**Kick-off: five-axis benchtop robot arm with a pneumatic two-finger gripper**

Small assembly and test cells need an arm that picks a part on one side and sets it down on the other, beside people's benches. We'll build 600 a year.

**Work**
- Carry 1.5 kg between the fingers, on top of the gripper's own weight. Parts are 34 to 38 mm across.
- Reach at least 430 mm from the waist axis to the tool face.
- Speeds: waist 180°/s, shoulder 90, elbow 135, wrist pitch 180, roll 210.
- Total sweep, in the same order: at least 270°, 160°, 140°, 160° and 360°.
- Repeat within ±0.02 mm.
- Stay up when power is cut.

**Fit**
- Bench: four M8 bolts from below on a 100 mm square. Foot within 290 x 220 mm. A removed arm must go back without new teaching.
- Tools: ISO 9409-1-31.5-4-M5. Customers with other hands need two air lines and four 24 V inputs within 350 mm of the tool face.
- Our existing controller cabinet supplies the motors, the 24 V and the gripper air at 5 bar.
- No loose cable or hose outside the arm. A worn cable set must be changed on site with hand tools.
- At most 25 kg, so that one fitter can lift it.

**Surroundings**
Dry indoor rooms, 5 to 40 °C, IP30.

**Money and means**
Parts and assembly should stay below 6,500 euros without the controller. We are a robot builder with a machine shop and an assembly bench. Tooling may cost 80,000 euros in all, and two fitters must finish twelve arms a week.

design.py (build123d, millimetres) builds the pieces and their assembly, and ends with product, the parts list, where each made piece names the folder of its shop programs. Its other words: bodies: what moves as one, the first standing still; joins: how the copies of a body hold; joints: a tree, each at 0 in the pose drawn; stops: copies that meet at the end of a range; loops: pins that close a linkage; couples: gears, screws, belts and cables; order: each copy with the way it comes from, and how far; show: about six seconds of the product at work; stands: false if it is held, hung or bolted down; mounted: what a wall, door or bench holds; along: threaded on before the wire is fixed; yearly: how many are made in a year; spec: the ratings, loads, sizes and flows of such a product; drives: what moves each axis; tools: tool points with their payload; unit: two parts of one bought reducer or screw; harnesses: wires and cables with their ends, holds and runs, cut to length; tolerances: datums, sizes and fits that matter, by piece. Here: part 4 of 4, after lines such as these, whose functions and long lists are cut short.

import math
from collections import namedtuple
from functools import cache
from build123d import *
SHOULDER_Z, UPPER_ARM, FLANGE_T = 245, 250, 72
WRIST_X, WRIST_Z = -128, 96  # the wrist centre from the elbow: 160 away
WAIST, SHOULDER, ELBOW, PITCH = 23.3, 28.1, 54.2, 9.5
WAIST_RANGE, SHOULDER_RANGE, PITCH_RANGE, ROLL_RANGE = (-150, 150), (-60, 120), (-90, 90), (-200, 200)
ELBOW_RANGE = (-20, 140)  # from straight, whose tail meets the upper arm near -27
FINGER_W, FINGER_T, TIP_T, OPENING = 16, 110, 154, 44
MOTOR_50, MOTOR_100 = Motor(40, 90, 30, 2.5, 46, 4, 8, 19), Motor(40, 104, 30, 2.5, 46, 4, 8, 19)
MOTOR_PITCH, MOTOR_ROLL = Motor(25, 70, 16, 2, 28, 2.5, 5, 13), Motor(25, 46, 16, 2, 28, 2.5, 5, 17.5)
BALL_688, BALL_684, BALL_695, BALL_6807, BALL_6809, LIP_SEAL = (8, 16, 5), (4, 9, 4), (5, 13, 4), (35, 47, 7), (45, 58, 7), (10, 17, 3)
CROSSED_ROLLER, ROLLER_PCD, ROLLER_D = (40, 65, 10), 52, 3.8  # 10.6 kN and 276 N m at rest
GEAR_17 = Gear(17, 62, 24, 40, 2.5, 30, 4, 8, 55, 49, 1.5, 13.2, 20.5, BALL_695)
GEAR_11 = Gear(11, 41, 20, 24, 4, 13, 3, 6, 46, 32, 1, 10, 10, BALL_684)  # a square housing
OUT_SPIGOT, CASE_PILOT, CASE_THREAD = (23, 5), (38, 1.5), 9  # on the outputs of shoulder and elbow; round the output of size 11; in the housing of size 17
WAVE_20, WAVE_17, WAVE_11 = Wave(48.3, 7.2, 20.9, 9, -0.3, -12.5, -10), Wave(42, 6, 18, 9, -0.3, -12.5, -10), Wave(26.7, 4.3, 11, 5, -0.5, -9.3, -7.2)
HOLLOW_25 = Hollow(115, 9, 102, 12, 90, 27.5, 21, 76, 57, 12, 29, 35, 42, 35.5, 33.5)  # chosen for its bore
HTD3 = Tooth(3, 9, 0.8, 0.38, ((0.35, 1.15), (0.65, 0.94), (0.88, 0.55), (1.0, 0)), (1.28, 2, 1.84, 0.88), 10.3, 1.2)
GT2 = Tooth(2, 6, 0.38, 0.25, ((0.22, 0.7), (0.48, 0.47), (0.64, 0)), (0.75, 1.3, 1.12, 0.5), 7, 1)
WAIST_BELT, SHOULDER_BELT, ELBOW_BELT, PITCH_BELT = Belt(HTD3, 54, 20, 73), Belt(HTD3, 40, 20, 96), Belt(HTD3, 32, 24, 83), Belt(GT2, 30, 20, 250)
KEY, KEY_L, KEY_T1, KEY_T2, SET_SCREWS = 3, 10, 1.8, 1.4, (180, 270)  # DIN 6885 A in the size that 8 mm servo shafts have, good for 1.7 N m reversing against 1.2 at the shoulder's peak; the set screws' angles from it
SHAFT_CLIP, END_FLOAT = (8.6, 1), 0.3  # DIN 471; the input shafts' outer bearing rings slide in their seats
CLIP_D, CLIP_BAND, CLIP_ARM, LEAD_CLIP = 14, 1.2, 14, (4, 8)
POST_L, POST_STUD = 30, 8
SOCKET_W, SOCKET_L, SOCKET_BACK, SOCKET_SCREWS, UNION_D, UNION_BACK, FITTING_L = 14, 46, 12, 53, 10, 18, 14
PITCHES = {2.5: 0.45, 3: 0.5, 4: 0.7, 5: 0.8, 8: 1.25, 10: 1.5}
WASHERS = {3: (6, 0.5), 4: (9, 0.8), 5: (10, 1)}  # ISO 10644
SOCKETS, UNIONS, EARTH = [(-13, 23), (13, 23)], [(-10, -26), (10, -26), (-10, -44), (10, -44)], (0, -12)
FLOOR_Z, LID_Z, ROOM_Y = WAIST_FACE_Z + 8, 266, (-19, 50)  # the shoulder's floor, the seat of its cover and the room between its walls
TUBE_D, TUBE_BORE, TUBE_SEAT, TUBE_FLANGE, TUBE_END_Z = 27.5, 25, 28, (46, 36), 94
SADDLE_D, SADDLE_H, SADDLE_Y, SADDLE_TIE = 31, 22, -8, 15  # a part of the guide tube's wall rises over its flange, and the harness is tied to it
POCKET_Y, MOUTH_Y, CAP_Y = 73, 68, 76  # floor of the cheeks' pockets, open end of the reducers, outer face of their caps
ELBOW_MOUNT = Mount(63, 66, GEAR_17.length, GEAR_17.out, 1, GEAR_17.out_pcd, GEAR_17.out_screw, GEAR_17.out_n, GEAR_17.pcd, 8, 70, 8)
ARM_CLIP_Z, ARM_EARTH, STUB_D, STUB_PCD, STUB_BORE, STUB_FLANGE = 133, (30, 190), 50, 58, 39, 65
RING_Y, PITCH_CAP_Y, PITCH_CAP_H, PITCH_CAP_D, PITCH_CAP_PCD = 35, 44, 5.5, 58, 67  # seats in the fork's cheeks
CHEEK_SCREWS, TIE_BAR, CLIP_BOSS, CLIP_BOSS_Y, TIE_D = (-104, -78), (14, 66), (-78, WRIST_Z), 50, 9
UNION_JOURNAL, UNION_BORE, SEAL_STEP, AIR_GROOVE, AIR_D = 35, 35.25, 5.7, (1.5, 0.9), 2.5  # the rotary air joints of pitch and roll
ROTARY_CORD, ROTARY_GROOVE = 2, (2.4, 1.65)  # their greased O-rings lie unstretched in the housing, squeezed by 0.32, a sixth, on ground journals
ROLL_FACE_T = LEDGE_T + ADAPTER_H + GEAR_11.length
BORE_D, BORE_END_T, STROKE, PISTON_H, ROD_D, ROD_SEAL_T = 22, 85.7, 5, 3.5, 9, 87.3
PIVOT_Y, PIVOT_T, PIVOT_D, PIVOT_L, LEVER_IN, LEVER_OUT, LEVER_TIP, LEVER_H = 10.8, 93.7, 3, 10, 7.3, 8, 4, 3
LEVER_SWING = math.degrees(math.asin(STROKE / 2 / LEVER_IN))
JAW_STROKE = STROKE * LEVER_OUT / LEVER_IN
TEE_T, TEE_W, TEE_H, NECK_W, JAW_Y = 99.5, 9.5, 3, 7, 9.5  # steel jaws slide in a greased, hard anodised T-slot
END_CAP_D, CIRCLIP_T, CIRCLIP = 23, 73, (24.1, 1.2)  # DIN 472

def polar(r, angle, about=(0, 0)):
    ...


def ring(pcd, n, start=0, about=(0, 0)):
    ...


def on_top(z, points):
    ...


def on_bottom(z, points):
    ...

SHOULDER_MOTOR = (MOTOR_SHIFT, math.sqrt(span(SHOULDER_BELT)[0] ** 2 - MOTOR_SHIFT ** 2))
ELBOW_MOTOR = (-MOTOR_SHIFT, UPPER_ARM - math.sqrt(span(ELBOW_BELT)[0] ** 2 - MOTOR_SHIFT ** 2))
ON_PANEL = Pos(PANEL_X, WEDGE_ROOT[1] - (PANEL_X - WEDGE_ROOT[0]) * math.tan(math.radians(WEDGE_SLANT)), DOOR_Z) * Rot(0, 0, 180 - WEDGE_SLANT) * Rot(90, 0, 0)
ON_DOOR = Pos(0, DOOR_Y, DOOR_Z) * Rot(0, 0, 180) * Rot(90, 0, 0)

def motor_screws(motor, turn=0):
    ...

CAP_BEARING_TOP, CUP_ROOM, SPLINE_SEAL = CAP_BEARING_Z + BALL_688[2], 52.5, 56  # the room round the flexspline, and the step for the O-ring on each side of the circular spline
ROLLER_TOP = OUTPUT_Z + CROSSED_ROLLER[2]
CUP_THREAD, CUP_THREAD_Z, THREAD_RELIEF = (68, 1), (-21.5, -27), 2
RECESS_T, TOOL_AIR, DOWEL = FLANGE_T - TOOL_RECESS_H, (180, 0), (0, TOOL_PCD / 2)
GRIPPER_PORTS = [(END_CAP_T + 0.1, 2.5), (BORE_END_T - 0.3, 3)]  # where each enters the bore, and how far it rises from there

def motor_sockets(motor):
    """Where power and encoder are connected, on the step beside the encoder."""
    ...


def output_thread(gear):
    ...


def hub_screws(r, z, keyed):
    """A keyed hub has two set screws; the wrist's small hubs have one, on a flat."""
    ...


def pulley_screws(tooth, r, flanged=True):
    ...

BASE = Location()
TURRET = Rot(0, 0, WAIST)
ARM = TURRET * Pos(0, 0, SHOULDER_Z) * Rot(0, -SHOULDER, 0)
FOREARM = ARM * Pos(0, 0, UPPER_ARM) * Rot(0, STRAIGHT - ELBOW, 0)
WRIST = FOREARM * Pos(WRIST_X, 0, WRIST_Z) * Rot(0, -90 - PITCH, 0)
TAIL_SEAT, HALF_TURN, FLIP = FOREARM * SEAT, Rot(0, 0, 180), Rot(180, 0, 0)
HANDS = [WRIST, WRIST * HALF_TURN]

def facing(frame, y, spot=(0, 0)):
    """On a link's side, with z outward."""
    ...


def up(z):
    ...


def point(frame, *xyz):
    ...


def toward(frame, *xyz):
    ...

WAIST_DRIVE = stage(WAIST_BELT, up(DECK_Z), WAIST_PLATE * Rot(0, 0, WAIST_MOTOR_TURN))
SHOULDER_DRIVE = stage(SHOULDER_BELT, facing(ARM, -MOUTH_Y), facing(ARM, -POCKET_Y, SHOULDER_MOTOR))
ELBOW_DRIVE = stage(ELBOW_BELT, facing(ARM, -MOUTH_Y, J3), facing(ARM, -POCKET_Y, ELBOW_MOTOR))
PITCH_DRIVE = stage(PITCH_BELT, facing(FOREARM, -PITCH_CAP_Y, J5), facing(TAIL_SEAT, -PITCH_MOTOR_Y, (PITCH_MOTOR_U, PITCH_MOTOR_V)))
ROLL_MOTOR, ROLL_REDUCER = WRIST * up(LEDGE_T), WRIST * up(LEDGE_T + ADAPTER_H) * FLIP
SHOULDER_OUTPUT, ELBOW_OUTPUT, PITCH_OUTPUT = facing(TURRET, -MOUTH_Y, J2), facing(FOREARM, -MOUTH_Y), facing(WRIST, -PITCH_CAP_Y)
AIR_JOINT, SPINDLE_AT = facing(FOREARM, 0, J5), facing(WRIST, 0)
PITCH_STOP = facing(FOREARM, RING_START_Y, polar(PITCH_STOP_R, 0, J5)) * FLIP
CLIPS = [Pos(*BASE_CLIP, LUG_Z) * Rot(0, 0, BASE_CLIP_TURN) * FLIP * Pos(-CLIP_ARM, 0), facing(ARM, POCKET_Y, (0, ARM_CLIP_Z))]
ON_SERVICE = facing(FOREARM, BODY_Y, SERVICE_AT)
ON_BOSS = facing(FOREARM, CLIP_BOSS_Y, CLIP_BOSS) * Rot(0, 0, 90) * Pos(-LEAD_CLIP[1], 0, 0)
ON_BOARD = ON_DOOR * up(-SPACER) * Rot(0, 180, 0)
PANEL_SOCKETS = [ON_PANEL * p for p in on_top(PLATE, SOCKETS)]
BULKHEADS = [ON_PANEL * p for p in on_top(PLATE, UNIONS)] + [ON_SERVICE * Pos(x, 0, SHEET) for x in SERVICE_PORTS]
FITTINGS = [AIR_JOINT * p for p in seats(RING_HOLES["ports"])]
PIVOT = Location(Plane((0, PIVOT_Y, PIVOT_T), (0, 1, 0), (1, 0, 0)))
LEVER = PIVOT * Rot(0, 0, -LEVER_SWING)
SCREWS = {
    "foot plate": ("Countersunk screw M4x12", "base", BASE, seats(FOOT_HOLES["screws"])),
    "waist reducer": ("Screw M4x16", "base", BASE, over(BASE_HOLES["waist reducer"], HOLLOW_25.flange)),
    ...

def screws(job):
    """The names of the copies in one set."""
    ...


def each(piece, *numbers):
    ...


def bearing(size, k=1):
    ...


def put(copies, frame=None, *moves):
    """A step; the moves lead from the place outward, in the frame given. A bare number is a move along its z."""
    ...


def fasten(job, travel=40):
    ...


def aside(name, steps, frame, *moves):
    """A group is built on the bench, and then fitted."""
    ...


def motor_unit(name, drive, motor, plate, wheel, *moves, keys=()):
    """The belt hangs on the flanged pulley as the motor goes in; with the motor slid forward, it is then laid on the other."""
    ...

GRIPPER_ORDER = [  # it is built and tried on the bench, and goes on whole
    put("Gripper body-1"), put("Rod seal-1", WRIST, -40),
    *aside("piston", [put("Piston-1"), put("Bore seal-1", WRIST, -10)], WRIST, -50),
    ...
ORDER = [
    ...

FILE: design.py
    *aside("pitch cartridge", [
        put(["Wrist reducer-1", "Wrist flexspline-1"]),
        *aside("pitch shaft", [put("Pitch input shaft-1"), put("Wrist wave generator-1", PITCH_OUTPUT, -20), fasten("pitch wave generator"),
                               put(bearing(684), PITCH_OUTPUT, -10), put(bearing(695, 3), PITCH_OUTPUT, 20)], PITCH_OUTPUT, 25), put("Pitch reducer cap-1", PITCH_OUTPUT, 25),
        fasten("pitch reducer"), put("Pitch pulley-1", PITCH_OUTPUT, 20), fasten("pitch pulley", 50)], PITCH_OUTPUT, 50), fasten("pitch cap"),
    fasten("pitch output", 110), *aside("pitch stop", [put("Stop pin-1"), put("Stop buffer-1", PITCH_STOP, 15)], PITCH_STOP, -50),
    *aside("spindle", [put("Pitch spindle-1"), put(each("Port seal", 1, 2), SPINDLE_AT, -10)], SPINDLE_AT, 50), fasten("spindle", 50),
    *aside("air ring", [put("Air ring-1"), *[put(f"Rotary seal-{k}", AIR_JOINT, 20) for k in (1, 2, 3)], put(bearing(6807), AIR_JOINT, -15),
                        *[put(f"Air fitting-{k}", place, 25) for k, place in enumerate(FITTINGS, 1)]], AIR_JOINT, 45), fasten("air ring"),
    *motor_unit("pitch", PITCH_DRIVE, ["Pitch motor-1", "Pitch rotor-1"], "Pitch motor bracket-1", "Pitch motor pulley-1", (0, -2, 0), -15, (0, -65, 0), 160), fasten("pitch plate"),

    *aside("roll motor", [put(["Roll motor-1", "Roll rotor-1"]), put("Roll motor adapter-1", WRIST, 30), fasten("roll motor"), put("Wrist wave generator-2", WRIST, 20), fasten("roll wave generator")], WRIST, 100),
    put("Lead clip-1", ON_BOSS, 30), fasten("lead clip"),
    put(["Wrist reducer-2", "Wrist flexspline-2"], WRIST, 40), fasten("roll reducer", 60),
    *aside("wrist cap", [put("Wrist cap-1"), *[put(f"Rotary seal-{k}", WRIST, 20) for k in (4, 5, 6)], put(each("Port seal", 3, 4), WRIST, -10)], WRIST, 25), fasten("wrist cap"),
    *aside("tool flange", [put("Tool flange-1"), put(["Tool dowel-1", *each("Port seal", 5, 6)], WRIST, 15)], WRIST, 30), fasten("tool flange", 50),
    *aside("gripper", GRIPPER_ORDER, WRIST, 30), fasten("gripper", 100),

    *aside("connector panel", [
        put("Connector panel-1"), put(["Power socket-1", "Signal socket-1", *each("Air union", 1, 2, 3, 4)], ON_PANEL, 30), fasten("sockets"),
        put(each("Bulkhead nut", 1, 2, 3, 4), ON_PANEL, -25), fasten("earth"), put("Earth nut-1", ON_PANEL, 20)], ON_PANEL, 60), fasten("connector panel"),
    # The harness is drawn up through the arm, one plug after another; then it is clipped, tied and plugged in.
    put("Cable clip-1", BASE, -60), fasten("base clip", 70), fasten("base earth", 70),
    fasten("shoulder earth", 120), put("Cable clip-2", CLIPS[1], 30), fasten("upper arm clip"), fasten("upper arm earth"), fasten("forearm earth"),
    *aside("service plate", [put("Service plate-1"), put([*each("Air union", 5, 6), "Hand socket-1"], ON_SERVICE, 30), put(each("Bulkhead nut", 5, 6, 7), ON_SERVICE, -25)], ON_SERVICE, 45), fasten("service plate"),
    *aside("battery door", [put("Battery door-1"), put(each("Board spacer", 1, 2, 3, 4), ON_BOARD, 10), put("Battery board-1", ON_BOARD, 10), fasten("board")], ON_DOOR, 50), fasten("door"),
    put("Foot plate-1", BASE, -20), fasten("foot plate"),
    put("Shoulder cover-1", TURRET, 6, (140, 0, 0)), fasten("shoulder cover"),
    put("Arm cover-1", ARM, (0, 30, 0)), put("Arm cover-2", ARM, (0, -30, 0)), fasten("arm covers, front"), fasten("arm covers, back"),
    put("Cable cheek cover-1", FOREARM, (-5, 0, 0), (0, 25, 0)), put("Belt cheek cover-1", FOREARM, (-5, 0, 0), (0, -25, 0)), fasten("cheek covers", 20),
    put("Rear panel-1", TAIL_SEAT, -40), fasten("rear panel"),
]


# ================================================================ Wiring
# The controller stands in a cabinet of its own. It holds the five servo amplifiers, the brake outputs, the gripper's
# valve and the stop circuit, which takes away motor power and the brakes' 24 V. What it supplies:
#   motor power   amplifiers, 100 V three-phase   1.4 A (peak 4.2) for J1 and J2, 0.9 A (2.7) for J3,     power socket to each motor's plug
#                                                 0.5 A (1.5) for J5 and J6
#   brakes        brake outputs, 24 V             0.26 A for J1 to J3, 0.15 A for J5                      power socket, in the same plugs
#   encoders      encoder inputs, 5 V             0.06 A each, and a serial pair                          signal socket to each encoder's plug, in a screened cable
#   backup        battery board, 3.6 V            0.2 mA in all, with a sense line to the controller      board's J1 to each encoder's plug, and back
#   hand inputs   four inputs, 24 V               0.1 A                                                   signal socket to the hand socket, in a screened cable
#   earth         power socket to the connector panel, to a screw in each casting, and to each motor
#   air           5/2 valve, 5 bar                unions 1 and 2 to the air ring, and on through drillings to the gripper; 3 and 4 to the service plate
# The service plate's unions and socket face outward on the forearm's side, for other hands.
AXES = {"J1": (WAIST_DRIVE, "Waist motor-1", MOTOR_100), "J2": (SHOULDER_DRIVE, "Shoulder motor-1", MOTOR_100), "J3": (ELBOW_DRIVE, "Arm motor-1", MOTOR_50), "J5": (PITCH_DRIVE, "Pitch motor-1", MOTOR_PITCH)}
FEEDS = {"J1": ("AWG24", 1.4, 0.26), "J2": ("AWG24", 1.4, 0.26), "J3": ("AWG24", 0.9, 0.26), "J5": ("AWG26", 0.5, 0.15), "J6": ("AWG26", 0.5, 0)}  # wire, and amps of a phase and of the brake
PHASES, BRAKE = [("U", "red"), ("V", "white"), ("W", "black")], [("BRAKE+", "yellow"), ("BRAKE-", "blue")]
ENCODER = [("5V", "red", 0.06), ("0V", "black", 0.06), ("SD+", "blue", 0.03), ("SD-", "violet", 0.03), ("SCREEN", "grey", 0)]
HAND_INPUTS = [("24V", "brown", 0.1), ("0V", "blue", 0.1), ("IN1", "white", 0.01), ("IN2", "pink", 0.01), ("IN3", "yellow", 0.01), ("IN4", "green", 0.01), ("SCREEN", "grey", 0)]
BACKUP = [("VBAT", "AWG28 orange flex PTFE", 0.01), ("GND", "AWG28 black flex PTFE", 0.01)]


def end(copy, by, frame, **more):
    return {**({"on": copy} if copy else {}), "by": by, "at": point(frame), "out": toward(frame), "row": toward(frame, 1, 0, 0), **more}


def hold(frame, spot, along, **by):
    return {**by, "at": point(frame, *spot), "along": toward(frame, *along)}


def motor_wires(axis):
    size, amps, brake = FEEDS[axis]
    rows = [(net, f"{size} {colour}", amps) for net, colour in PHASES] + [("PE", f"{size} green-yellow", 0)] + [(net, f"AWG28 {colour}", brake) for net, colour in BRAKE if brake]
    return [(f"{axis} {net}", f"{wire} flex PTFE", load) for net, wire, load in rows]


def screened(name, cores, d, start, to, first=1, mm2=0.08):
    """Twisted pairs under one screen, whose drain wire has a pin at each end."""
    return {"kind": f"{len(cores) - 1}x{mm2} screened robot cable, paired, with drain wire", "d": d, "from": start, "to": to,
            "cores": [[f"{name} {net}", str(first + k), str(1 + k), colour, amps] for k, (net, colour, amps) in enumerate(cores)]}


# All motors but the pitch motor come with leads. Their plugs lie where a hand reaches them: on the floor of the base,
# in the mouths of the upper arm's windows, and behind the cheek cover. Each frame's z points to the arm's harness.
INLINE = {
    "J1": ("base", "@waist motor", [Pos(2, y, 13) * Rot(0, 90, 0) * Rot(0, 0, 90) for y in (22, 37)]),
    "J2": ("upper arm", "@shoulder motor", [ARM * Pos(SHOULDER_MOTOR[0] + x, 68, SHOULDER_MOTOR[1] - 8) * Rot(-50, 0, 0) for x in (-7, 9)]),
    "J3": ("upper arm", "@elbow motor", [ARM * Pos(ELBOW_MOTOR[0] + x, 68, ELBOW_MOTOR[1] + 8) * Rot(-130, 0, 0) for x in (-8, 8)]),
    "J6": ("forearm", "@roll motor", [FOREARM * Pos(-30, 50, WRIST_Z + z) * Rot(0, 90, 0) for z in (24, 9)]),
}


def plug_name(axis, lead):
    return "Micro-Fit 2x4" if lead == "encoder" else f"Micro-Fit 2x{len(motor_wires(axis)) // 2}"


def inline_plug(axis, lead, mates, turn=BASE, **more):
    body, _, frames = INLINE[axis]
    return end(None, plug_name(axis, lead), frames[lead == "encoder"] * turn, body=body, mates=mates, **more)


def straight(rows, start, to, first=1):
    return [[net, f"{start}.{pin}", f"{to}.{pin}", wire, amps] for pin, (net, wire, amps) in enumerate(rows, first)]


def motor_lead(axis, lead, length):
    drive, copy, motor = AXES[axis]
    inside = {"wires": straight(motor_wires(axis), "motor", "plug")} if lead == "motor" else {
        "wires": straight(BACKUP, "motor", "plug", len(ENCODER) + 1), "cables": [screened(axis, ENCODER, 2.4, "motor", "plug", mm2=0.05)]}
    return {"name": f"{axis} {lead} lead", "after": INLINE[axis][1], "runs": [["motor", length, "plug"]], **inside,
            "ends": {"motor": end(copy, "lead", drive.motor * Pos(*motor_sockets(motor)[lead == "encoder"]) * FLIP, pitch=1), "plug": inline_plug(axis, lead, f"Arm.{axis} {lead}", FLIP)}}


MOTOR_LEADS = [motor_lead(axis, lead, length) for axis, lengths in (("J1", (65, 58)), ("J2", (70, 80)), ("J3", (70, 70))) for lead, length in zip(("motor", "encoder"), lengths)]
ROLL_LEADS = {
    "name": "Roll leads", "after": INLINE["J6"][1],
    "ends": {"unit": end("Roll motor-1", "lead", facing(WRIST, MOTOR_ROLL.side / 2), pitch=1),
             **{lead: inline_plug("J6", lead, f"Arm.J6 {lead}", FLIP, fitted_in_place=True) for lead in ("motor", "encoder")}},
    "holds": {"clip": hold(ON_BOSS, (0, 0, LEAD_CLIP[0] / 2 + CLIP_BAND), (0, 1, 0), by="Lead clip-1", after="Lead clip-1")},
    "runs": [["unit", 112, point(FOREARM, WRIST_X, 44, WRIST_Z), point(FOREARM, WRIST_X + 12, 58.5, WRIST_Z + 16), "clip"], ["clip", 50, "motor"], ["clip", 41, "encoder"]],
    "wires": straight(BACKUP, "unit", "encoder", len(ENCODER) + 1) + [[net, f"unit.{len(ENCODER + BACKUP) + pin}", f"motor.{pin}", wire, amps] for pin, (net, wire, amps) in enumerate(motor_wires("J6"), 1)],
    "cables": [screened("J6", ENCODER, 2.4, "unit", "encoder", mm2=0.05)],
}


def arm_wires():
    """The single wires, all fine-stranded but the battery's sense pair: earths, phases and brakes, and the backup battery's pairs."""
    earth = "AWG22 green-yellow flex PTFE"
    power = [("PE", f"{stud}.1", earth, 0) for stud in ("earth", "shoulder earth", "upper arm earth", "forearm earth")]
    power += [(net, f"{axis} motor.{pin}", wire, amps) for axis in FEEDS for pin, (net, wire, amps) in enumerate(motor_wires(axis), 1)]
    backup = [[net, f"battery.{2 + k + len(FEEDS) * pole}", f"{axis} encoder.{len(ENCODER) + 1 + pole}", wire, amps] for k, axis in enumerate(FEEDS) for pole, (net, wire, amps) in enumerate(BACKUP)]
    return [*[[net, f"power.{pin}", to, wire, amps] for pin, (net, to, wire, amps) in enumerate(power, 1)], ["PE", "earth.1", "base earth.1", earth, 0], *backup,
            ["SENSE", "signal.1", "battery.1", "AWG28 grey PTFE", 0.01], ["GND", "signal.2", "battery.12", "AWG28 black PTFE", 0.01]]


def earth_ring(link, turn):
    _, _, frame, (spot,) = SCREWS[f"{link} earth"]
    screw = screws(f"{link} earth")[0]
    return end(screw, "ring M4", frame * spot * Rot(0, 0, turn) * Rot(0, -90, 0), after=screw)


ARM_HARNESS = {
    "name": "Arm", "after": "@connector panel",

    "ends": {
        "power": end("Power socket-1", "JST PHD 32", PANEL_SOCKETS[0] * up(-SOCKET_BACK) * FLIP * Rot(0, 0, 90)),
        "signal": end("Signal socket-1", "JST PHD 34", PANEL_SOCKETS[1] * up(-SOCKET_BACK) * FLIP * Rot(0, 0, 90)),
        "earth": end(screws("earth")[0], "ring M4", ON_PANEL * Pos(*EARTH) * Rot(0, 90, 0)),
        **{f"{link} earth": earth_ring(link, turn) for link, turn in (("base", 180), ("shoulder", 0), ("upper arm", -60), ("forearm", -90))},
        "battery": {"board": "Battery board-1", "ref": "J1"},
        **{f"{axis} {lead}": inline_plug(axis, lead, f"Roll leads.{lead}" if axis == "J6" else f"{axis} {lead} lead.plug") for axis in INLINE for lead in ("motor", "encoder")},
        **{f"J5 {lead}": end("Pitch motor-1", plug, PITCH_DRIVE.motor * Pos(*spot) * FLIP)
           for lead, plug, spot in zip(("motor", "encoder"), ("Micro-Fit 2x3", "JST GH 7"), motor_sockets(MOTOR_PITCH))},
        "hand": end("Hand socket-1", "DF11 8", BULKHEADS[-1] * up(-SOCKET_BACK) * FLIP),
        **{f"union {k}": end(f"Air union-{k}", "fitting", place * up(-UNION_BACK) * FLIP) for k, place in enumerate(BULKHEADS[:-1], 1)},
        **{f"port {k}": end(f"Air fitting-{k}", "fitting", place * up(FITTING_L)) for k, place in enumerate(FITTINGS, 1)},
    },
    "holds": {
        **{name: hold(clip, (0, 0, CLIP_D / 2 + CLIP_BAND), (0, 1, 0), by=f"Cable clip-{k}", after=f"Cable clip-{k}") for k, (name, clip) in enumerate(zip(("base", "arm"), CLIPS), 1)},
        "shoulder": hold(TURRET, (0, (CLIP_D + 2 - TUBE_BORE) / 2, FLOOR_Z + SADDLE_TIE), (0, 0, 1), tie="Guide tube-1"),
        "bar": hold(FOREARM, (TIE_BAR[0] - 12, 16, TIE_BAR[1]), (0, 1, 0), tie="Forearm-1"),
        "sockets": hold(BASE, (74, 14, 78), (0, 0, 1)),
        "J1": hold(BASE, (44, 26, 28), (-0.6, 0.2, -0.8)),
        "J5": hold(PITCH_DRIVE.motor, (0, 0.3 * MOTOR_PITCH.side, -MOTOR_PITCH.length - 12), (0, 0, 1)),
    },
    "runs": [
        ["power", 55, "sockets"], ["signal", 43, "sockets"], ["earth", 45, "sockets"], ["base earth", 80, "sockets"], ["battery", 150, "sockets"], {"via": ["sockets", 70, "base"], "cover": "ties"},
        *[[f"union {k}", length, "base"] for k, length in enumerate((75, 65, 65, 56), 1)],
        # Through the three joints the wires, cables and hoses lie loose and greased, with no sleeve, so that each bends and twists by itself.
        # Below the guide tube they lie in half a turn round the base, which opens and closes as the waist turns.
        ["base", 360, [38, -46, 32], [2, -60, 24], [-16, -36, 30], [-6, -8, 60], [0, 0, TUBE_END_Z - 14], "shoulder"], ["shoulder", 80, "shoulder earth"],
        ["shoulder", 250, point(TURRET, 0, 8, SHOULDER_Z - 12), point(ARM, 0, 55, -7), point(ARM, 0, 86, 25), point(ARM, -8, 84, 85), "arm"],
        ["arm", 285, point(ARM, 8, 84, 180), point(ARM, 0, 86, UPPER_ARM - 25), point(ARM, 0, 55, UPPER_ARM + 7), point(FOREARM, 2, -14, 36), "bar"],
        {"via": ["sockets", 65, "J1"], "cover": "ties"}, {"via": ["bar", 120, point(FOREARM, 40, 50, 80), "J5"], "cover": "ties"},
        *[[start, length, f"{axis} {lead}"] for axis, start, lengths in (("J1", "J1", (41, 42)), ("J3", "arm", (55, 46)), ("J5", "J5", (26, 30)), ("J6", "bar", (85, 70)))
          for lead, length in zip(("motor", "encoder"), lengths)],
        *[["arm", length, point(ARM, 15, 86, ARM_CLIP_Z + 26), point(ARM, 31, 83, ARM_CLIP_Z + 6), f"J2 {lead}"] for lead, length in (("motor", 120), ("encoder", 115))],
        ["arm", 60, "upper arm earth"], ["bar", 130, "forearm earth"], ["bar", 125, "port 1"], ["bar", 120, "port 2"], ["bar", 105, "union 5"], ["bar", 115, "union 6"], ["bar", 130, "hand"],
    ],
    "wires": arm_wires(),
    "cables": [*[screened(axis, ENCODER, 2.8, "signal", f"{axis} encoder", 3 + k * len(ENCODER)) for k, axis in enumerate(FEEDS)], screened("HAND", HAND_INPUTS, 3.2, "signal", "hand", 3 + len(FEEDS) * len(ENCODER)),
               *[{"kind": "PU hose 4x2.5", "d": 4, "from": f"union {k}", "to": to} for k, to in enumerate(("port 1", "port 2", "union 5", "union 6"), 1)]],
}


# ================================================================ The product
GREY, DARK = "#8a8987 paint", "#3b3b3b anodised aluminium"


def made(material, finish, *names):
    return {name: {"folder": name.lower().replace(" ", "_"), "material": material, "finish": finish} for name in names}


def bought(name, finish, grams, *threads, material="steel"):
    return {"bought": name, "finish": finish, "material": material, "grams": grams, **({"threads": sum(threads, [])} if threads else {})}


def thread(spots, m, depth, male=False, pitch=None):
    return [{"male": male, "d": m, "pitch": pitch or PITCHES[m], "from": point(spot), "to": point(spot, 0, 0, -depth)} for spot in spots]


def servo(piece, name, motor, case, rotor):
    return {f"{piece} motor": bought(name, "black paint", case, thread(on_top(0, motor_screws(motor)), motor.screw, 2.2 * motor.screw)), f"{piece} rotor": bought(name, "steel", rotor)}


def wave_plug(name, wave, grams):
    return bought(name, "steel", grams, thread(hub_screws(wave.hub / 2, wave.screw, wave != WAVE_11), 3, (wave.hub - wave.bore) / 2))


def reducer(piece, name, gear, wave, housing, cup, plug):
    return {f"{piece} reducer": bought(name, "steel", housing, *[thread(on_top(0, ring(gear.pcd, ELBOW_MOUNT.n)), 3, CASE_THREAD)] * (gear != GEAR_11)),
            f"{piece} flexspline": bought(name, "steel", cup, thread(on_bottom(-gear.length, ring(gear.out_pcd, gear.out_n)), gear.out_screw, output_thread(gear))),
            f"{piece} wave generator": wave_plug(name, wave, plug)}


def wheel(name, tooth, teeth, bore, grams, material="aluminium", flanged=True):
    root = teeth * tooth.pitch / (2 * math.pi) - tooth.land - tooth.groove[0]
    return bought(name, material, grams, thread(pulley_screws(tooth, root, flanged), 3, root - bore / 2), material=material)


COVER_SCREWS = {SCREWS[job][0] for job in ("shoulder cover", "cheek covers")}  # liquid thread lock would crack the ABS
WAIST_UNIT = "strain wave reducer, hollow shaft unit 25 with crossed roller bearing, 50 to 1, 39 N m"
SHOULDER_SET = "strain wave reducer, cup component set 20, 100 to 1, 40 N m, peak 82, boss drilled for M5"
SERVO = "AC servo motor {} W, {} N m, 3000 rpm, 4500 rpm at most, short shaft with keyway, with absolute encoder, 24 V brake 0.32 N m and leads"
PIECES = {
    **made("aluminium A356", GREY, "Base", "Shoulder", "Upper arm", "Forearm"),
    **made("ABS", GREY, "Shoulder cover", "Arm cover", "Cable cheek cover", "Belt cheek cover", "Rear panel"),
    **made("aluminium 6061-T6", GREY, "Foot plate", "Wrist housing"),
    **made("steel DC01", GREY, "Battery door"),
    **made("steel DC01", "zinc steel", "Connector panel", "Waist motor plate", "Arm motor plate", "Pitch motor bracket", "Service plate"),
    **made("aluminium 6061-T6", "aluminium", "Shoulder reducer cap", "Elbow reducer cap", "Pitch reducer cap", "Reducer housing", "Roll motor adapter", "Cylinder end cap"),
    **made("aluminium 6061-T6", DARK, "Air ring", "Wrist cap", "Finger"),
    **made("aluminium 6061-T6", "#0c0c0c anodised aluminium", "Gripper body"),
    **made("steel C45", "blackened steel", "Input shaft", "Pitch input shaft", "Hollow stub", "Bearing cup", "Output hub", "Clamp ring", "Tool flange"),
    **made("alloy steel 42CrMo4", "blackened steel", "Stop pin", "Arm stop pin", "Jaw", "Jaw lever"),
    **made("aluminium 7075-T6", DARK, "Cross guide"),
    **made("stainless steel 303", "stainless steel", "Pitch spindle"),
    **made("stainless steel 420", "stainless steel", "Piston"),
    **made("acetal (POM)", "white plastic", "Guide tube", "Stub liner"),
    **made("TPU", "#b9791e rubber", "Stop buffer", "Arm stop buffer", "Waist stop buffer"),
    **made("rubber NBR", "black rubber", "Grip pad"),
    **made("FR4", "green plastic", "Battery board"),
    **servo("Arm", SERVO.format(50, 0.16), MOTOR_50, 560, 90),
    **servo("Waist", SERVO.format(100, 0.32), MOTOR_100, 700, 90),
    **servo("Shoulder", SERVO.format(100, 0.32), MOTOR_100, 700, 90),
    **servo("Pitch", "AC servo motor 15 W, 0.048 N m, 3000 rpm, 4500 rpm at most, with absolute encoder and 24 V brake 0.095 N m", MOTOR_PITCH, 198, 22),
    **servo("Roll", "AC servo motor 15 W, 0.048 N m, 3000 rpm, 4500 rpm at most, with absolute encoder and leads", MOTOR_ROLL, 108, 22),
    "Waist reducer": bought(WAIST_UNIT, "steel", 1428),
    "Waist flexspline": bought(WAIST_UNIT, "steel", 420, thread(on_top(HOLLOW_25.height, ring(HOLLOW_25.out_pcd, HOLLOW_25.out_n)), 4, 8)),
    "Waist wave generator": bought(WAIST_UNIT, "steel", 200, thread(on_bottom(-HOLLOW_25.hub_end, ring(HOLLOW_25.hub_pcd, 6)), 3, 5)),
    "Shoulder reducer": bought(SHOULDER_SET, "steel", 130),
    "Shoulder flexspline": bought(SHOULDER_SET, "steel", 56),
    "Shoulder wave generator": wave_plug(SHOULDER_SET, WAVE_20, 84),
    **{f"Output bearing {race}": bought("crossed roller bearing {} x {} x {}, split outer ring, 10.6 kN, sealed".format(*CROSSED_ROLLER), "steel", grams, material="bearing steel") for race, grams in (("inner", 67.3), ("outer", 92.7))},
    **reducer("Elbow", "strain wave reducer, flat unit 17 with crossed roller bearing, 100 to 1, 16 N m", GEAR_17, WAVE_17, 295, 100, 65),
    **reducer("Wrist", "strain wave reducer, mini unit 11 with output bearing, 100 to 1, 5 N m, greased for life", GEAR_11, WAVE_11, 100, 30, 20),
    "Waist pulley": bought(f"timing pulley HTD 3M, {WAIST_BELT.driven} teeth, 9 mm belt, flange-mounted, bore {HOLLOW_25.bore + 1}", "aluminium", 34, material="aluminium"),
    **{f"{name} pulley": wheel(f"timing pulley HTD 3M, {teeth} teeth, 9 mm belt, {'two' if flanged else 'no'} flanges, bore 8 with keyway and two tapped holes", HTD3, teeth, 8, grams, material, flanged)
       for name, teeth, grams, material, flanged in (("Input", SHOULDER_BELT.driven, 28, "aluminium", False), ("Elbow", ELBOW_BELT.driven, 17, "aluminium", False), ("Waist motor", WAIST_BELT.driver, 14, "steel", False),
                                                     ("Motor", SHOULDER_BELT.driver, 19, "steel", True), ("Elbow motor", ELBOW_BELT.driver, 31, "steel", True))},
    **{f"{name} pulley": wheel(f"timing pulley GT2, {teeth} teeth, 6 mm belt, hubless, bore 5", GT2, teeth, 5, grams) for name, teeth, grams in (("Pitch", PITCH_BELT.driven, 6), ("Pitch motor", PITCH_BELT.driver, 3))},
    **{f"{name} belt": bought(f"timing belt round-tooth {b.tooth.pitch} mm, {b.tooth.width} wide, endless, {b.teeth * b.tooth.pitch} long, {b.teeth} teeth", "black rubber", 5, material="neoprene rubber")
       for name, b in (("Waist", WAIST_BELT), ("Shoulder", SHOULDER_BELT), ("Elbow", ELBOW_BELT), ("Pitch", PITCH_BELT))},
    **{f"Bearing 684 {race}": {"bought": "BEARING 684"} for race in ("inner", "outer")},
    **{f"Bearing {size} {race}": bought(f"deep groove ball bearing {size}-2RS", "steel", grams)
       for size, rings in ((688, (1.2, 2.6)), (695, (0.7, 1.7)), (6807, (10, 19)), (6809, (14, 26))) for race, grams in zip(("inner", "outer"), rings)},
    **{name: {"bought": f"ORING {bore:g}x1", "material": "NBR rubber"} for name, bore in (
        ("Port seal", 3), ("Bore seal", BORE_D - 2), ("End cap seal", END_CAP_D - 2), ("Rod seal", ROD_D), ("Shoulder cap seal", SPLINE_SEAL - 2), ("Elbow cap seal", GEAR_17.spigot - 2))},
    "Rotary seal": {"bought": f"ORING {UNION_JOURNAL}x{ROTARY_CORD}", "material": "NBR rubber"},
    "Shaft seal": bought("radial lip seal {} x {} x {}, for grease".format(*LIP_SEAL), "black rubber", 1, material="NBR rubber"),
    "Circlip": {**bought(f"bore circlip DIN 472 {END_CAP_D} x {CIRCLIP[1]}", "blackened steel", 1.3, material="spring steel"), "flexible": True},
    "Shaft circlip": {**bought(f"shaft circlip DIN 471 {WAVE_20.bore} x {SHAFT_CLIP[1]}", "blackened steel", 0.3, material="spring steel"), "flexible": True},
    "Key": bought(f"parallel key DIN6885 A {KEY} x {KEY} x {KEY_L}, steel C45", "bright steel", 0.66, material="steel C45"),
    "Power socket": bought("rectangular panel socket, 32 poles, 250 V 3 A, key A", "black plastic", 30, material="PBT"),
    "Signal socket": bought("rectangular panel socket, 34 poles, screened, key B", "black plastic", 30, material="PBT"),
    "Air union": bought("push-in bulkhead union for 4 mm hose, M10 x 1", "nickel", 12, thread([BASE], UNION_D, UNION_BACK, True, 1), material="brass"),
    "Hand socket": bought("round panel socket, 8 poles, M10 x 1", "nickel", 9, thread([BASE], UNION_D, SOCKET_BACK, True, 1), material="brass"),
    "Bulkhead nut": bought("panel nut M10 x 1", "nickel", 1, thread([up(3)], UNION_D, 3, pitch=1), material="brass"),
    "Air fitting": bought("miniature push-in fitting M5 for 4 mm hose, with gasket", "nickel", 3, thread([BASE], 5, 3.5, True), material="brass"),
    "Cable clip": bought(f"P-clip {CLIP_D} mm, band 10 wide, nylon, M4", "black plastic", 1, material="nylon PA66"),
    "Lead clip": bought(f"P-clip {LEAD_CLIP[0]} mm, band 10 wide, nylon, M4", "black plastic", 0.5, material="nylon PA66"),
    "Motor post": bought(f"male-female hexagon standoff M4 x {POST_L} + {POST_STUD}, steel", "zinc steel", 10, thread([BASE], 4, POST_STUD, True), thread([up(POST_L)], 4, POST_STUD + 2)),
    "Board spacer": bought("spacer sleeve 3.2 x 6 x 3.5", "nickel", 0.7, material="brass"),
    "Earth nut": {"bought": "ISO4032 M4"},
    "Tool dowel": {"bought": "ISO2338 5x12"},
    "Lever pin": {"bought": "ISO2338 3x10"},
    "Set screw": {"bought": "ISO4026 M3x3 with thread lock"},
    "Long set screw": {"bought": "ISO4026 M3x6 with thread lock"},
    "Grease plug": {"bought": "ISO7380 M4x5 with thread lock"},
    "Flange screw": bought("flanged button head screw ISO 7380-2 M4 x 10, class 10.9, with thread lock", "blackened steel", 1.5, thread([BASE], 4, 10, True)),
    **{name: {"bought": name.replace("Countersunk screw", "ISO10642").replace("Screw", "ISO4762") + (" with nylon patch" if name in COVER_SCREWS else " with thread lock")}
       for name, *_ in SCREWS.values() if name.startswith(("Screw", "Countersunk"))},
    **{f"Washer screw M{m}x{length}": bought(f"hexagon socket screw M{m} x {length}, class 12.9, with captive hardened washer and thread lock", "blackened steel", grams, thread([BASE], m, length - WASHERS[m][1], True))
       for m, length, grams in ((3, 8, 0.9), (3, 10, 1), (3, 16, 1.2), (3, 25, 1.7), (4, 10, 2.1), (4, 14, 2.4), (5, 14, 3.8))},
    "Earth screw": bought("hexagon socket screw M4 x 6 with captive toothed washer", "zinc steel", 1.7, thread([BASE], 4, 6 - WASHERS[4][1], True)),
}
for name, male in (("Reducer housing", True), ("Bearing cup", False)):
    PIECES[name]["threads"] = thread([up(CUP_THREAD_Z[0])], CUP_THREAD[0], CUP_THREAD_Z[0] - CUP_THREAD_Z[1], male, CUP_THREAD[1])

BODIES = {
    "base": ["Base-1"],
    "waist input": ["Waist wave generator-1", "Waist pulley-1"],
    "waist rotor": ["Waist rotor-1", "Waist motor pulley-1", "Key-1"],
    "shoulder": ["Shoulder-1", "Shoulder cover-1", "Guide tube-1", "Waist flexspline-1", "Shoulder flexspline-1", "Output hub-1", "Clamp ring-1", "Output bearing inner-1", "Bearing 695 outer-1", "Bearing 6809 outer-1",
                 *each("Waist stop buffer", 1, 2), *each("Arm stop buffer", 1, 2)],
    "upper arm": ["Upper arm-1", "Shoulder reducer-1", "Reducer housing-1", "Bearing cup-1", "Output bearing outer-1", "Elbow reducer-1", "Shoulder reducer cap-1", "Elbow reducer cap-1", "Shoulder belt-1", "Elbow belt-1",
                  *[copy for piece in ("Arm cover", "Arm motor plate", "Hollow stub", "Stub liner", "Bearing 688 outer", "Bearing 6809 inner", "Arm stop pin", "Shaft seal", "Shoulder cap seal") for copy in each(piece, 1, 2)],
                  "Shoulder motor-1", "Arm motor-1", "Elbow cap seal-1", "Cable clip-2"],
    "shoulder input": ["Input shaft-1", "Shoulder wave generator-1", "Input pulley-1", "Bearing 688 inner-1", "Bearing 695 inner-1", "Shaft circlip-1", *each("Key", 4, 5)],
    "shoulder rotor": ["Shoulder rotor-1", "Motor pulley-1", "Key-2"],
    "elbow input": ["Input shaft-2", "Elbow wave generator-1", "Elbow pulley-1", "Bearing 688 inner-2", "Bearing 695 inner-2", "Shaft circlip-2", *each("Key", 6, 7)],
    "elbow rotor": ["Arm rotor-1", "Elbow motor pulley-1", "Key-3"],
    "forearm": ["Forearm-1", "Cable cheek cover-1", "Belt cheek cover-1", "Rear panel-1", "Service plate-1", "Pitch motor bracket-1", "Pitch reducer cap-1", "Air ring-1", "Stop pin-1", "Stop buffer-1",
                "Elbow flexspline-1", "Pitch motor-1", "Wrist reducer-1", "Pitch belt-1", *each("Bearing 695 outer", 2, 3), "Bearing 6809 outer-2", "Bearing 6807 outer-1",
                "Hand socket-1", "Lead clip-1", *each("Air union", 5, 6), *each("Bulkhead nut", 5, 6, 7), *each("Air fitting", 1, 2), *each("Arm stop buffer", 3, 4), *each("Rotary seal", 1, 2, 3)],
    "pitch input": ["Pitch input shaft-1", "Wrist wave generator-1", "Pitch pulley-1", "Bearing 695 inner-3", "Bearing 684 inner-1"],
    "pitch rotor": ["Pitch rotor-1", "Pitch motor pulley-1"],
    "wrist": ["Wrist housing-1", "Pitch spindle-1", "Roll motor adapter-1", "Wrist cap-1", "Wrist flexspline-1", "Wrist reducer-2", "Roll motor-1", "Bearing 684 outer-1", "Bearing 6807 inner-1",
              *each("Rotary seal", 4, 5, 6), *each("Port seal", 1, 2, 3, 4)],
    "roll rotor": ["Roll rotor-1", "Wrist wave generator-2"],
    "hand": ["Tool flange-1", "Wrist flexspline-2", "Gripper body-1", "Cylinder end cap-1", "Circlip-1", "Cross guide-1", "Tool dowel-1", "End cap seal-1", "Rod seal-1",
             *each("Lever pin", 1, 2), *each("Port seal", 5, 6)],
    "piston": ["Piston-1", "Bore seal-1"],
    **{f"lever {k}": [f"Jaw lever-{k}"] for k in (1, 2)},
    **{f"jaw {k}": [f"Jaw-{k}", f"Finger-{k}", *each("Grip pad", 2 * k - 1, 2 * k)] for k in (1, 2)},
}

PRESSED = [
    *[(f"Bearing {size} inner-{k}", f"Input shaft-{k}") for size in (688, 695) for k in (1, 2)], *zip(each("Shaft seal", 1, 2), ("Shoulder reducer cap-1", "Elbow reducer cap-1")),
    ("Bearing 695 inner-3", "Pitch input shaft-1"), ("Bearing 684 inner-1", "Pitch input shaft-1"), ("Output bearing inner-1", "Output hub-1"),
    *zip(each("Bearing 6809 outer", 1, 2), ("Shoulder-1", "Forearm-1")), ("Bearing 6807 outer-1", "Air ring-1"),
    # These three inner rings are push fits with 0.02 of play: they float on stub and spindle, and their balls keep them in place
    *zip(each("Bearing 6809 inner", 1, 2), each("Hollow stub", 1, 2)), ("Bearing 6807 inner-1", "Pitch spindle-1"),
    ("Lever pin-1", "Gripper body-1"), ("Lever pin-2", "Gripper body-1"),
    ("Tool dowel-1", "Tool flange-1"),  # m6 in H7 is a transition fit, tapped in; the gripper's blind hole keeps it
]
BONDED = [("Stop buffer-1", "Stop pin-1"), *zip(each("Waist stop buffer", 1, 2), each("Shoulder", 1, 1)), *zip(each("Arm stop buffer", 1, 2, 3, 4), each("Shoulder", 1, 1) + each("Forearm", 1, 1)),
          *zip(each("Grip pad", 1, 2, 3, 4), each("Finger", 1, 1, 2, 2))]


def hinge(name, on, frame, moves=None, travel=None, posed=0):
    return {"name": name, "type": "hinge", "on": on, "moves": moves or name, "at": point(frame), "axis": toward(frame), **({"range": [round(end - posed, 2) for end in travel]} if travel else {})}


def geared(name, ratio, wave, cup, small, large):
    return [{"follows": f"{name} input", "drive": name, "ratio": ratio, "between": [wave, cup], "unit": True},
            {"follows": f"{name} rotor", "drive": f"{name} input", "between": [small, large], "belt": f"{name.capitalize()} belt-1"}]


def pose(waist, shoulder, elbow, pitch, roll, seconds):
    return {"move": {"waist": round(waist - WAIST, 1), "shoulder": round(shoulder - SHOULDER, 1), "elbow": round(elbow - ELBOW, 1), "pitch": round(pitch - PITCH, 1), "roll": roll}, "seconds": seconds}


product = {
    "name": "Five-axis benchtop robot arm with a pneumatic gripper",
    "yearly": 600,
    "pieces": PIECES,
    "bodies": {body: copies + [copy for job in SCREWS if SCREWS[job][1] == body for copy in screws(job)] for body, copies in BODIES.items()},
    "joins": [[a, b, "press"] for a, b in PRESSED] + [[a, b, "glue"] for a, b in BONDED] + [[f"Stub liner-{k}", f"Hollow stub-{k}", "snap"] for k in (1, 2)],
    "joints": [
        hinge("waist", "base", WAIST_DRIVE.reducer, "shoulder", WAIST_RANGE, WAIST),
        hinge("shoulder", "shoulder", SHOULDER_DRIVE.reducer * up(-MOUTH_Y), "upper arm", SHOULDER_RANGE, SHOULDER),
        hinge("elbow", "upper arm", ELBOW_DRIVE.reducer * up(-MOUTH_Y), "forearm", ELBOW_RANGE, ELBOW),
        hinge("pitch", "forearm", PITCH_DRIVE.reducer * up(-PITCH_CAP_Y), "wrist", PITCH_RANGE, PITCH),
        hinge("roll", "wrist", WRIST * up(ROLL_FACE_T), "hand", ROLL_RANGE),
        *[hinge(f"{name} {shaft}", link, getattr(drive, shaft)) for shaft in ("input", "rotor")
          for name, link, drive in (("waist", "base", WAIST_DRIVE), ("shoulder", "upper arm", SHOULDER_DRIVE), ("elbow", "upper arm", ELBOW_DRIVE), ("pitch", "forearm", PITCH_DRIVE))],
        hinge("roll rotor", "wrist", ROLL_MOTOR),
        {"name": "grip", "type": "slide", "on": "hand", "moves": "piston", "at": point(WRIST, 0, 0, BORE_END_T), "axis": toward(WRIST, 0, 0, -1), "range": [0, STROKE]},
        *[hinge(f"lever {k}", "hand", hand * PIVOT, travel=(0, 2 * LEVER_SWING)) for k, hand in enumerate(HANDS, 1)],
        *[{"name": f"jaw {k}", "type": "slide", "on": "hand", "moves": f"jaw {k}", "at": point(hand, 0, OPENING / 2, TEE_T), "axis": toward(hand, 0, -1, 0), "range": [0, round(JAW_STROKE, 2)]} for k, hand in enumerate(HANDS, 1)],
    ],
    "stops": [{"joint": "grip", "at": 0, "between": ["Piston-1", "Gripper body-1"]}, {"joint": "grip", "at": STROKE, "between": ["Piston-1", "Cylinder end cap-1"]}],
    "loops": [{"type": "slot", "between": [slotted, f"lever {k}"], "at": point(hand * LEVER, *tip), "axis": toward(hand * LEVER), "along": toward(hand, *way)}
              for k, hand in enumerate(HANDS, 1) for slotted, tip, way in (("piston", (-LEVER_IN, 0, 0), (0, 1, 0)), (f"jaw {k}", (0, LEVER_OUT, 0), (0, 0, 1)))],
    "couples": [
        *geared("waist", -50, "Waist wave generator-1", "Waist flexspline-1", "Waist motor pulley-1", "Waist pulley-1"),
        *geared("shoulder", 100, "Shoulder wave generator-1", "Shoulder reducer-1", "Motor pulley-1", "Input pulley-1"),
        *geared("elbow", -100, "Elbow wave generator-1", "Elbow flexspline-1", "Elbow motor pulley-1", "Elbow pulley-1"),
        *geared("pitch", -100, "Wrist wave generator-1", "Wrist flexspline-1", "Pitch motor pulley-1", "Pitch pulley-1"),
        {"follows": "roll rotor", "drive": "roll", "ratio": -100, "between": ["Wrist wave generator-2", "Wrist flexspline-2"], "unit": True},
    ],
    "drives": [  # motor torque x ratio x 0.7 to 0.75, and no more than the reducer bears
        {"joint": "waist", "by": ["Waist motor-1", "Waist rotor-1"], "rated": 11, "peak": 32, "speed": 180, "brake": True},  # 135 to 1; of 0.86 N m at its input the sealed unit drags 0.56, which leaves 15
        {"joint": "shoulder", "by": ["Shoulder motor-1", "Shoulder rotor-1"], "rated": 40, "peak": 82, "speed": 90, "brake": True},  # 200 to 1; the stretched arm with its load weighs 32
        {"joint": "elbow", "by": ["Arm motor-1", "Arm rotor-1"], "rated": 16, "peak": 37, "speed": 135, "brake": True},
        {"joint": "pitch", "by": ["Pitch motor-1", "Pitch rotor-1"], "rated": 5, "peak": 10, "speed": 180, "brake": True},  # 150 to 1; the level tool takes 2.6, and the air joint's seals 1.6
        {"joint": "roll", "by": ["Roll motor-1", "Roll rotor-1"], "rated": 3.3, "peak": 10, "speed": 210, "brake": False},
        {"joint": "grip", "by": ["Gripper body-1", "Piston-1"], "rated": 158, "peak": 190, "speed": 50},  # at 5 bar, closing and opening
    ],
    "tools": [{"on": "Tool flange-1", "at": point(WRIST, 0, 0, (FINGER_T + TIP_T) / 2), "payload_kg": 1.5}],  # between the fingers, on top of the gripper's own weight
    "tolerances": {  # the pilot that centres the shoulder's output bearing on its circular spline
        "Reducer housing": {"general": "ISO 2768-mK", "features": [{"at": [CROSSED_ROLLER[1] / 2, 0, ROLLER_TOP + 1], "size": "h7"}]},
        "Bearing cup": {"general": "ISO 2768-mK", "features": [{"at": [CROSSED_ROLLER[1] / 2, 0, ROLLER_TOP - 1], "size": "H7"}]},
    },
    "harnesses": [*MOTOR_LEADS, ROLL_LEADS, ARM_HARNESS],
    "order": ORDER,
    "show": [
        pose(-45, 75, 70, -2, 0, 1.2), {"move": {"grip": STROKE}, "seconds": 0.4}, pose(-45, 25, 95, 23, 0, 0.7), pose(110, 10, 85, 48, 180, 1.3),
        pose(110, 80, 35, 28, 180, 0.9), {"move": {"grip": 0}, "seconds": 0.4}, pose(WAIST, SHOULDER, ELBOW, PITCH, 0, 1.4),
    ],
    "stands": False,
    "mounted": ["Base-1", "Foot plate-1"],
    "spec": {
        "grams": 17300,
        "ip": 30,
        "work": [{"drive": "grip", "by": "fluid", "out": "jaw 1", "travel": round(JAW_STROKE, 1), "newtons": 45, "rated": 158}],
        "flows": [{"of": "air", "bar": 5, "in": point(fitting, 0, 0, -2), "out": point(WRIST, *polar(BORE_D / 2 + 2, angle), z + rise / 2), "bore": 1}
                  for fitting, angle, (z, rise) in zip(FITTINGS, TOOL_AIR, GRIPPER_PORTS)],
    },
}
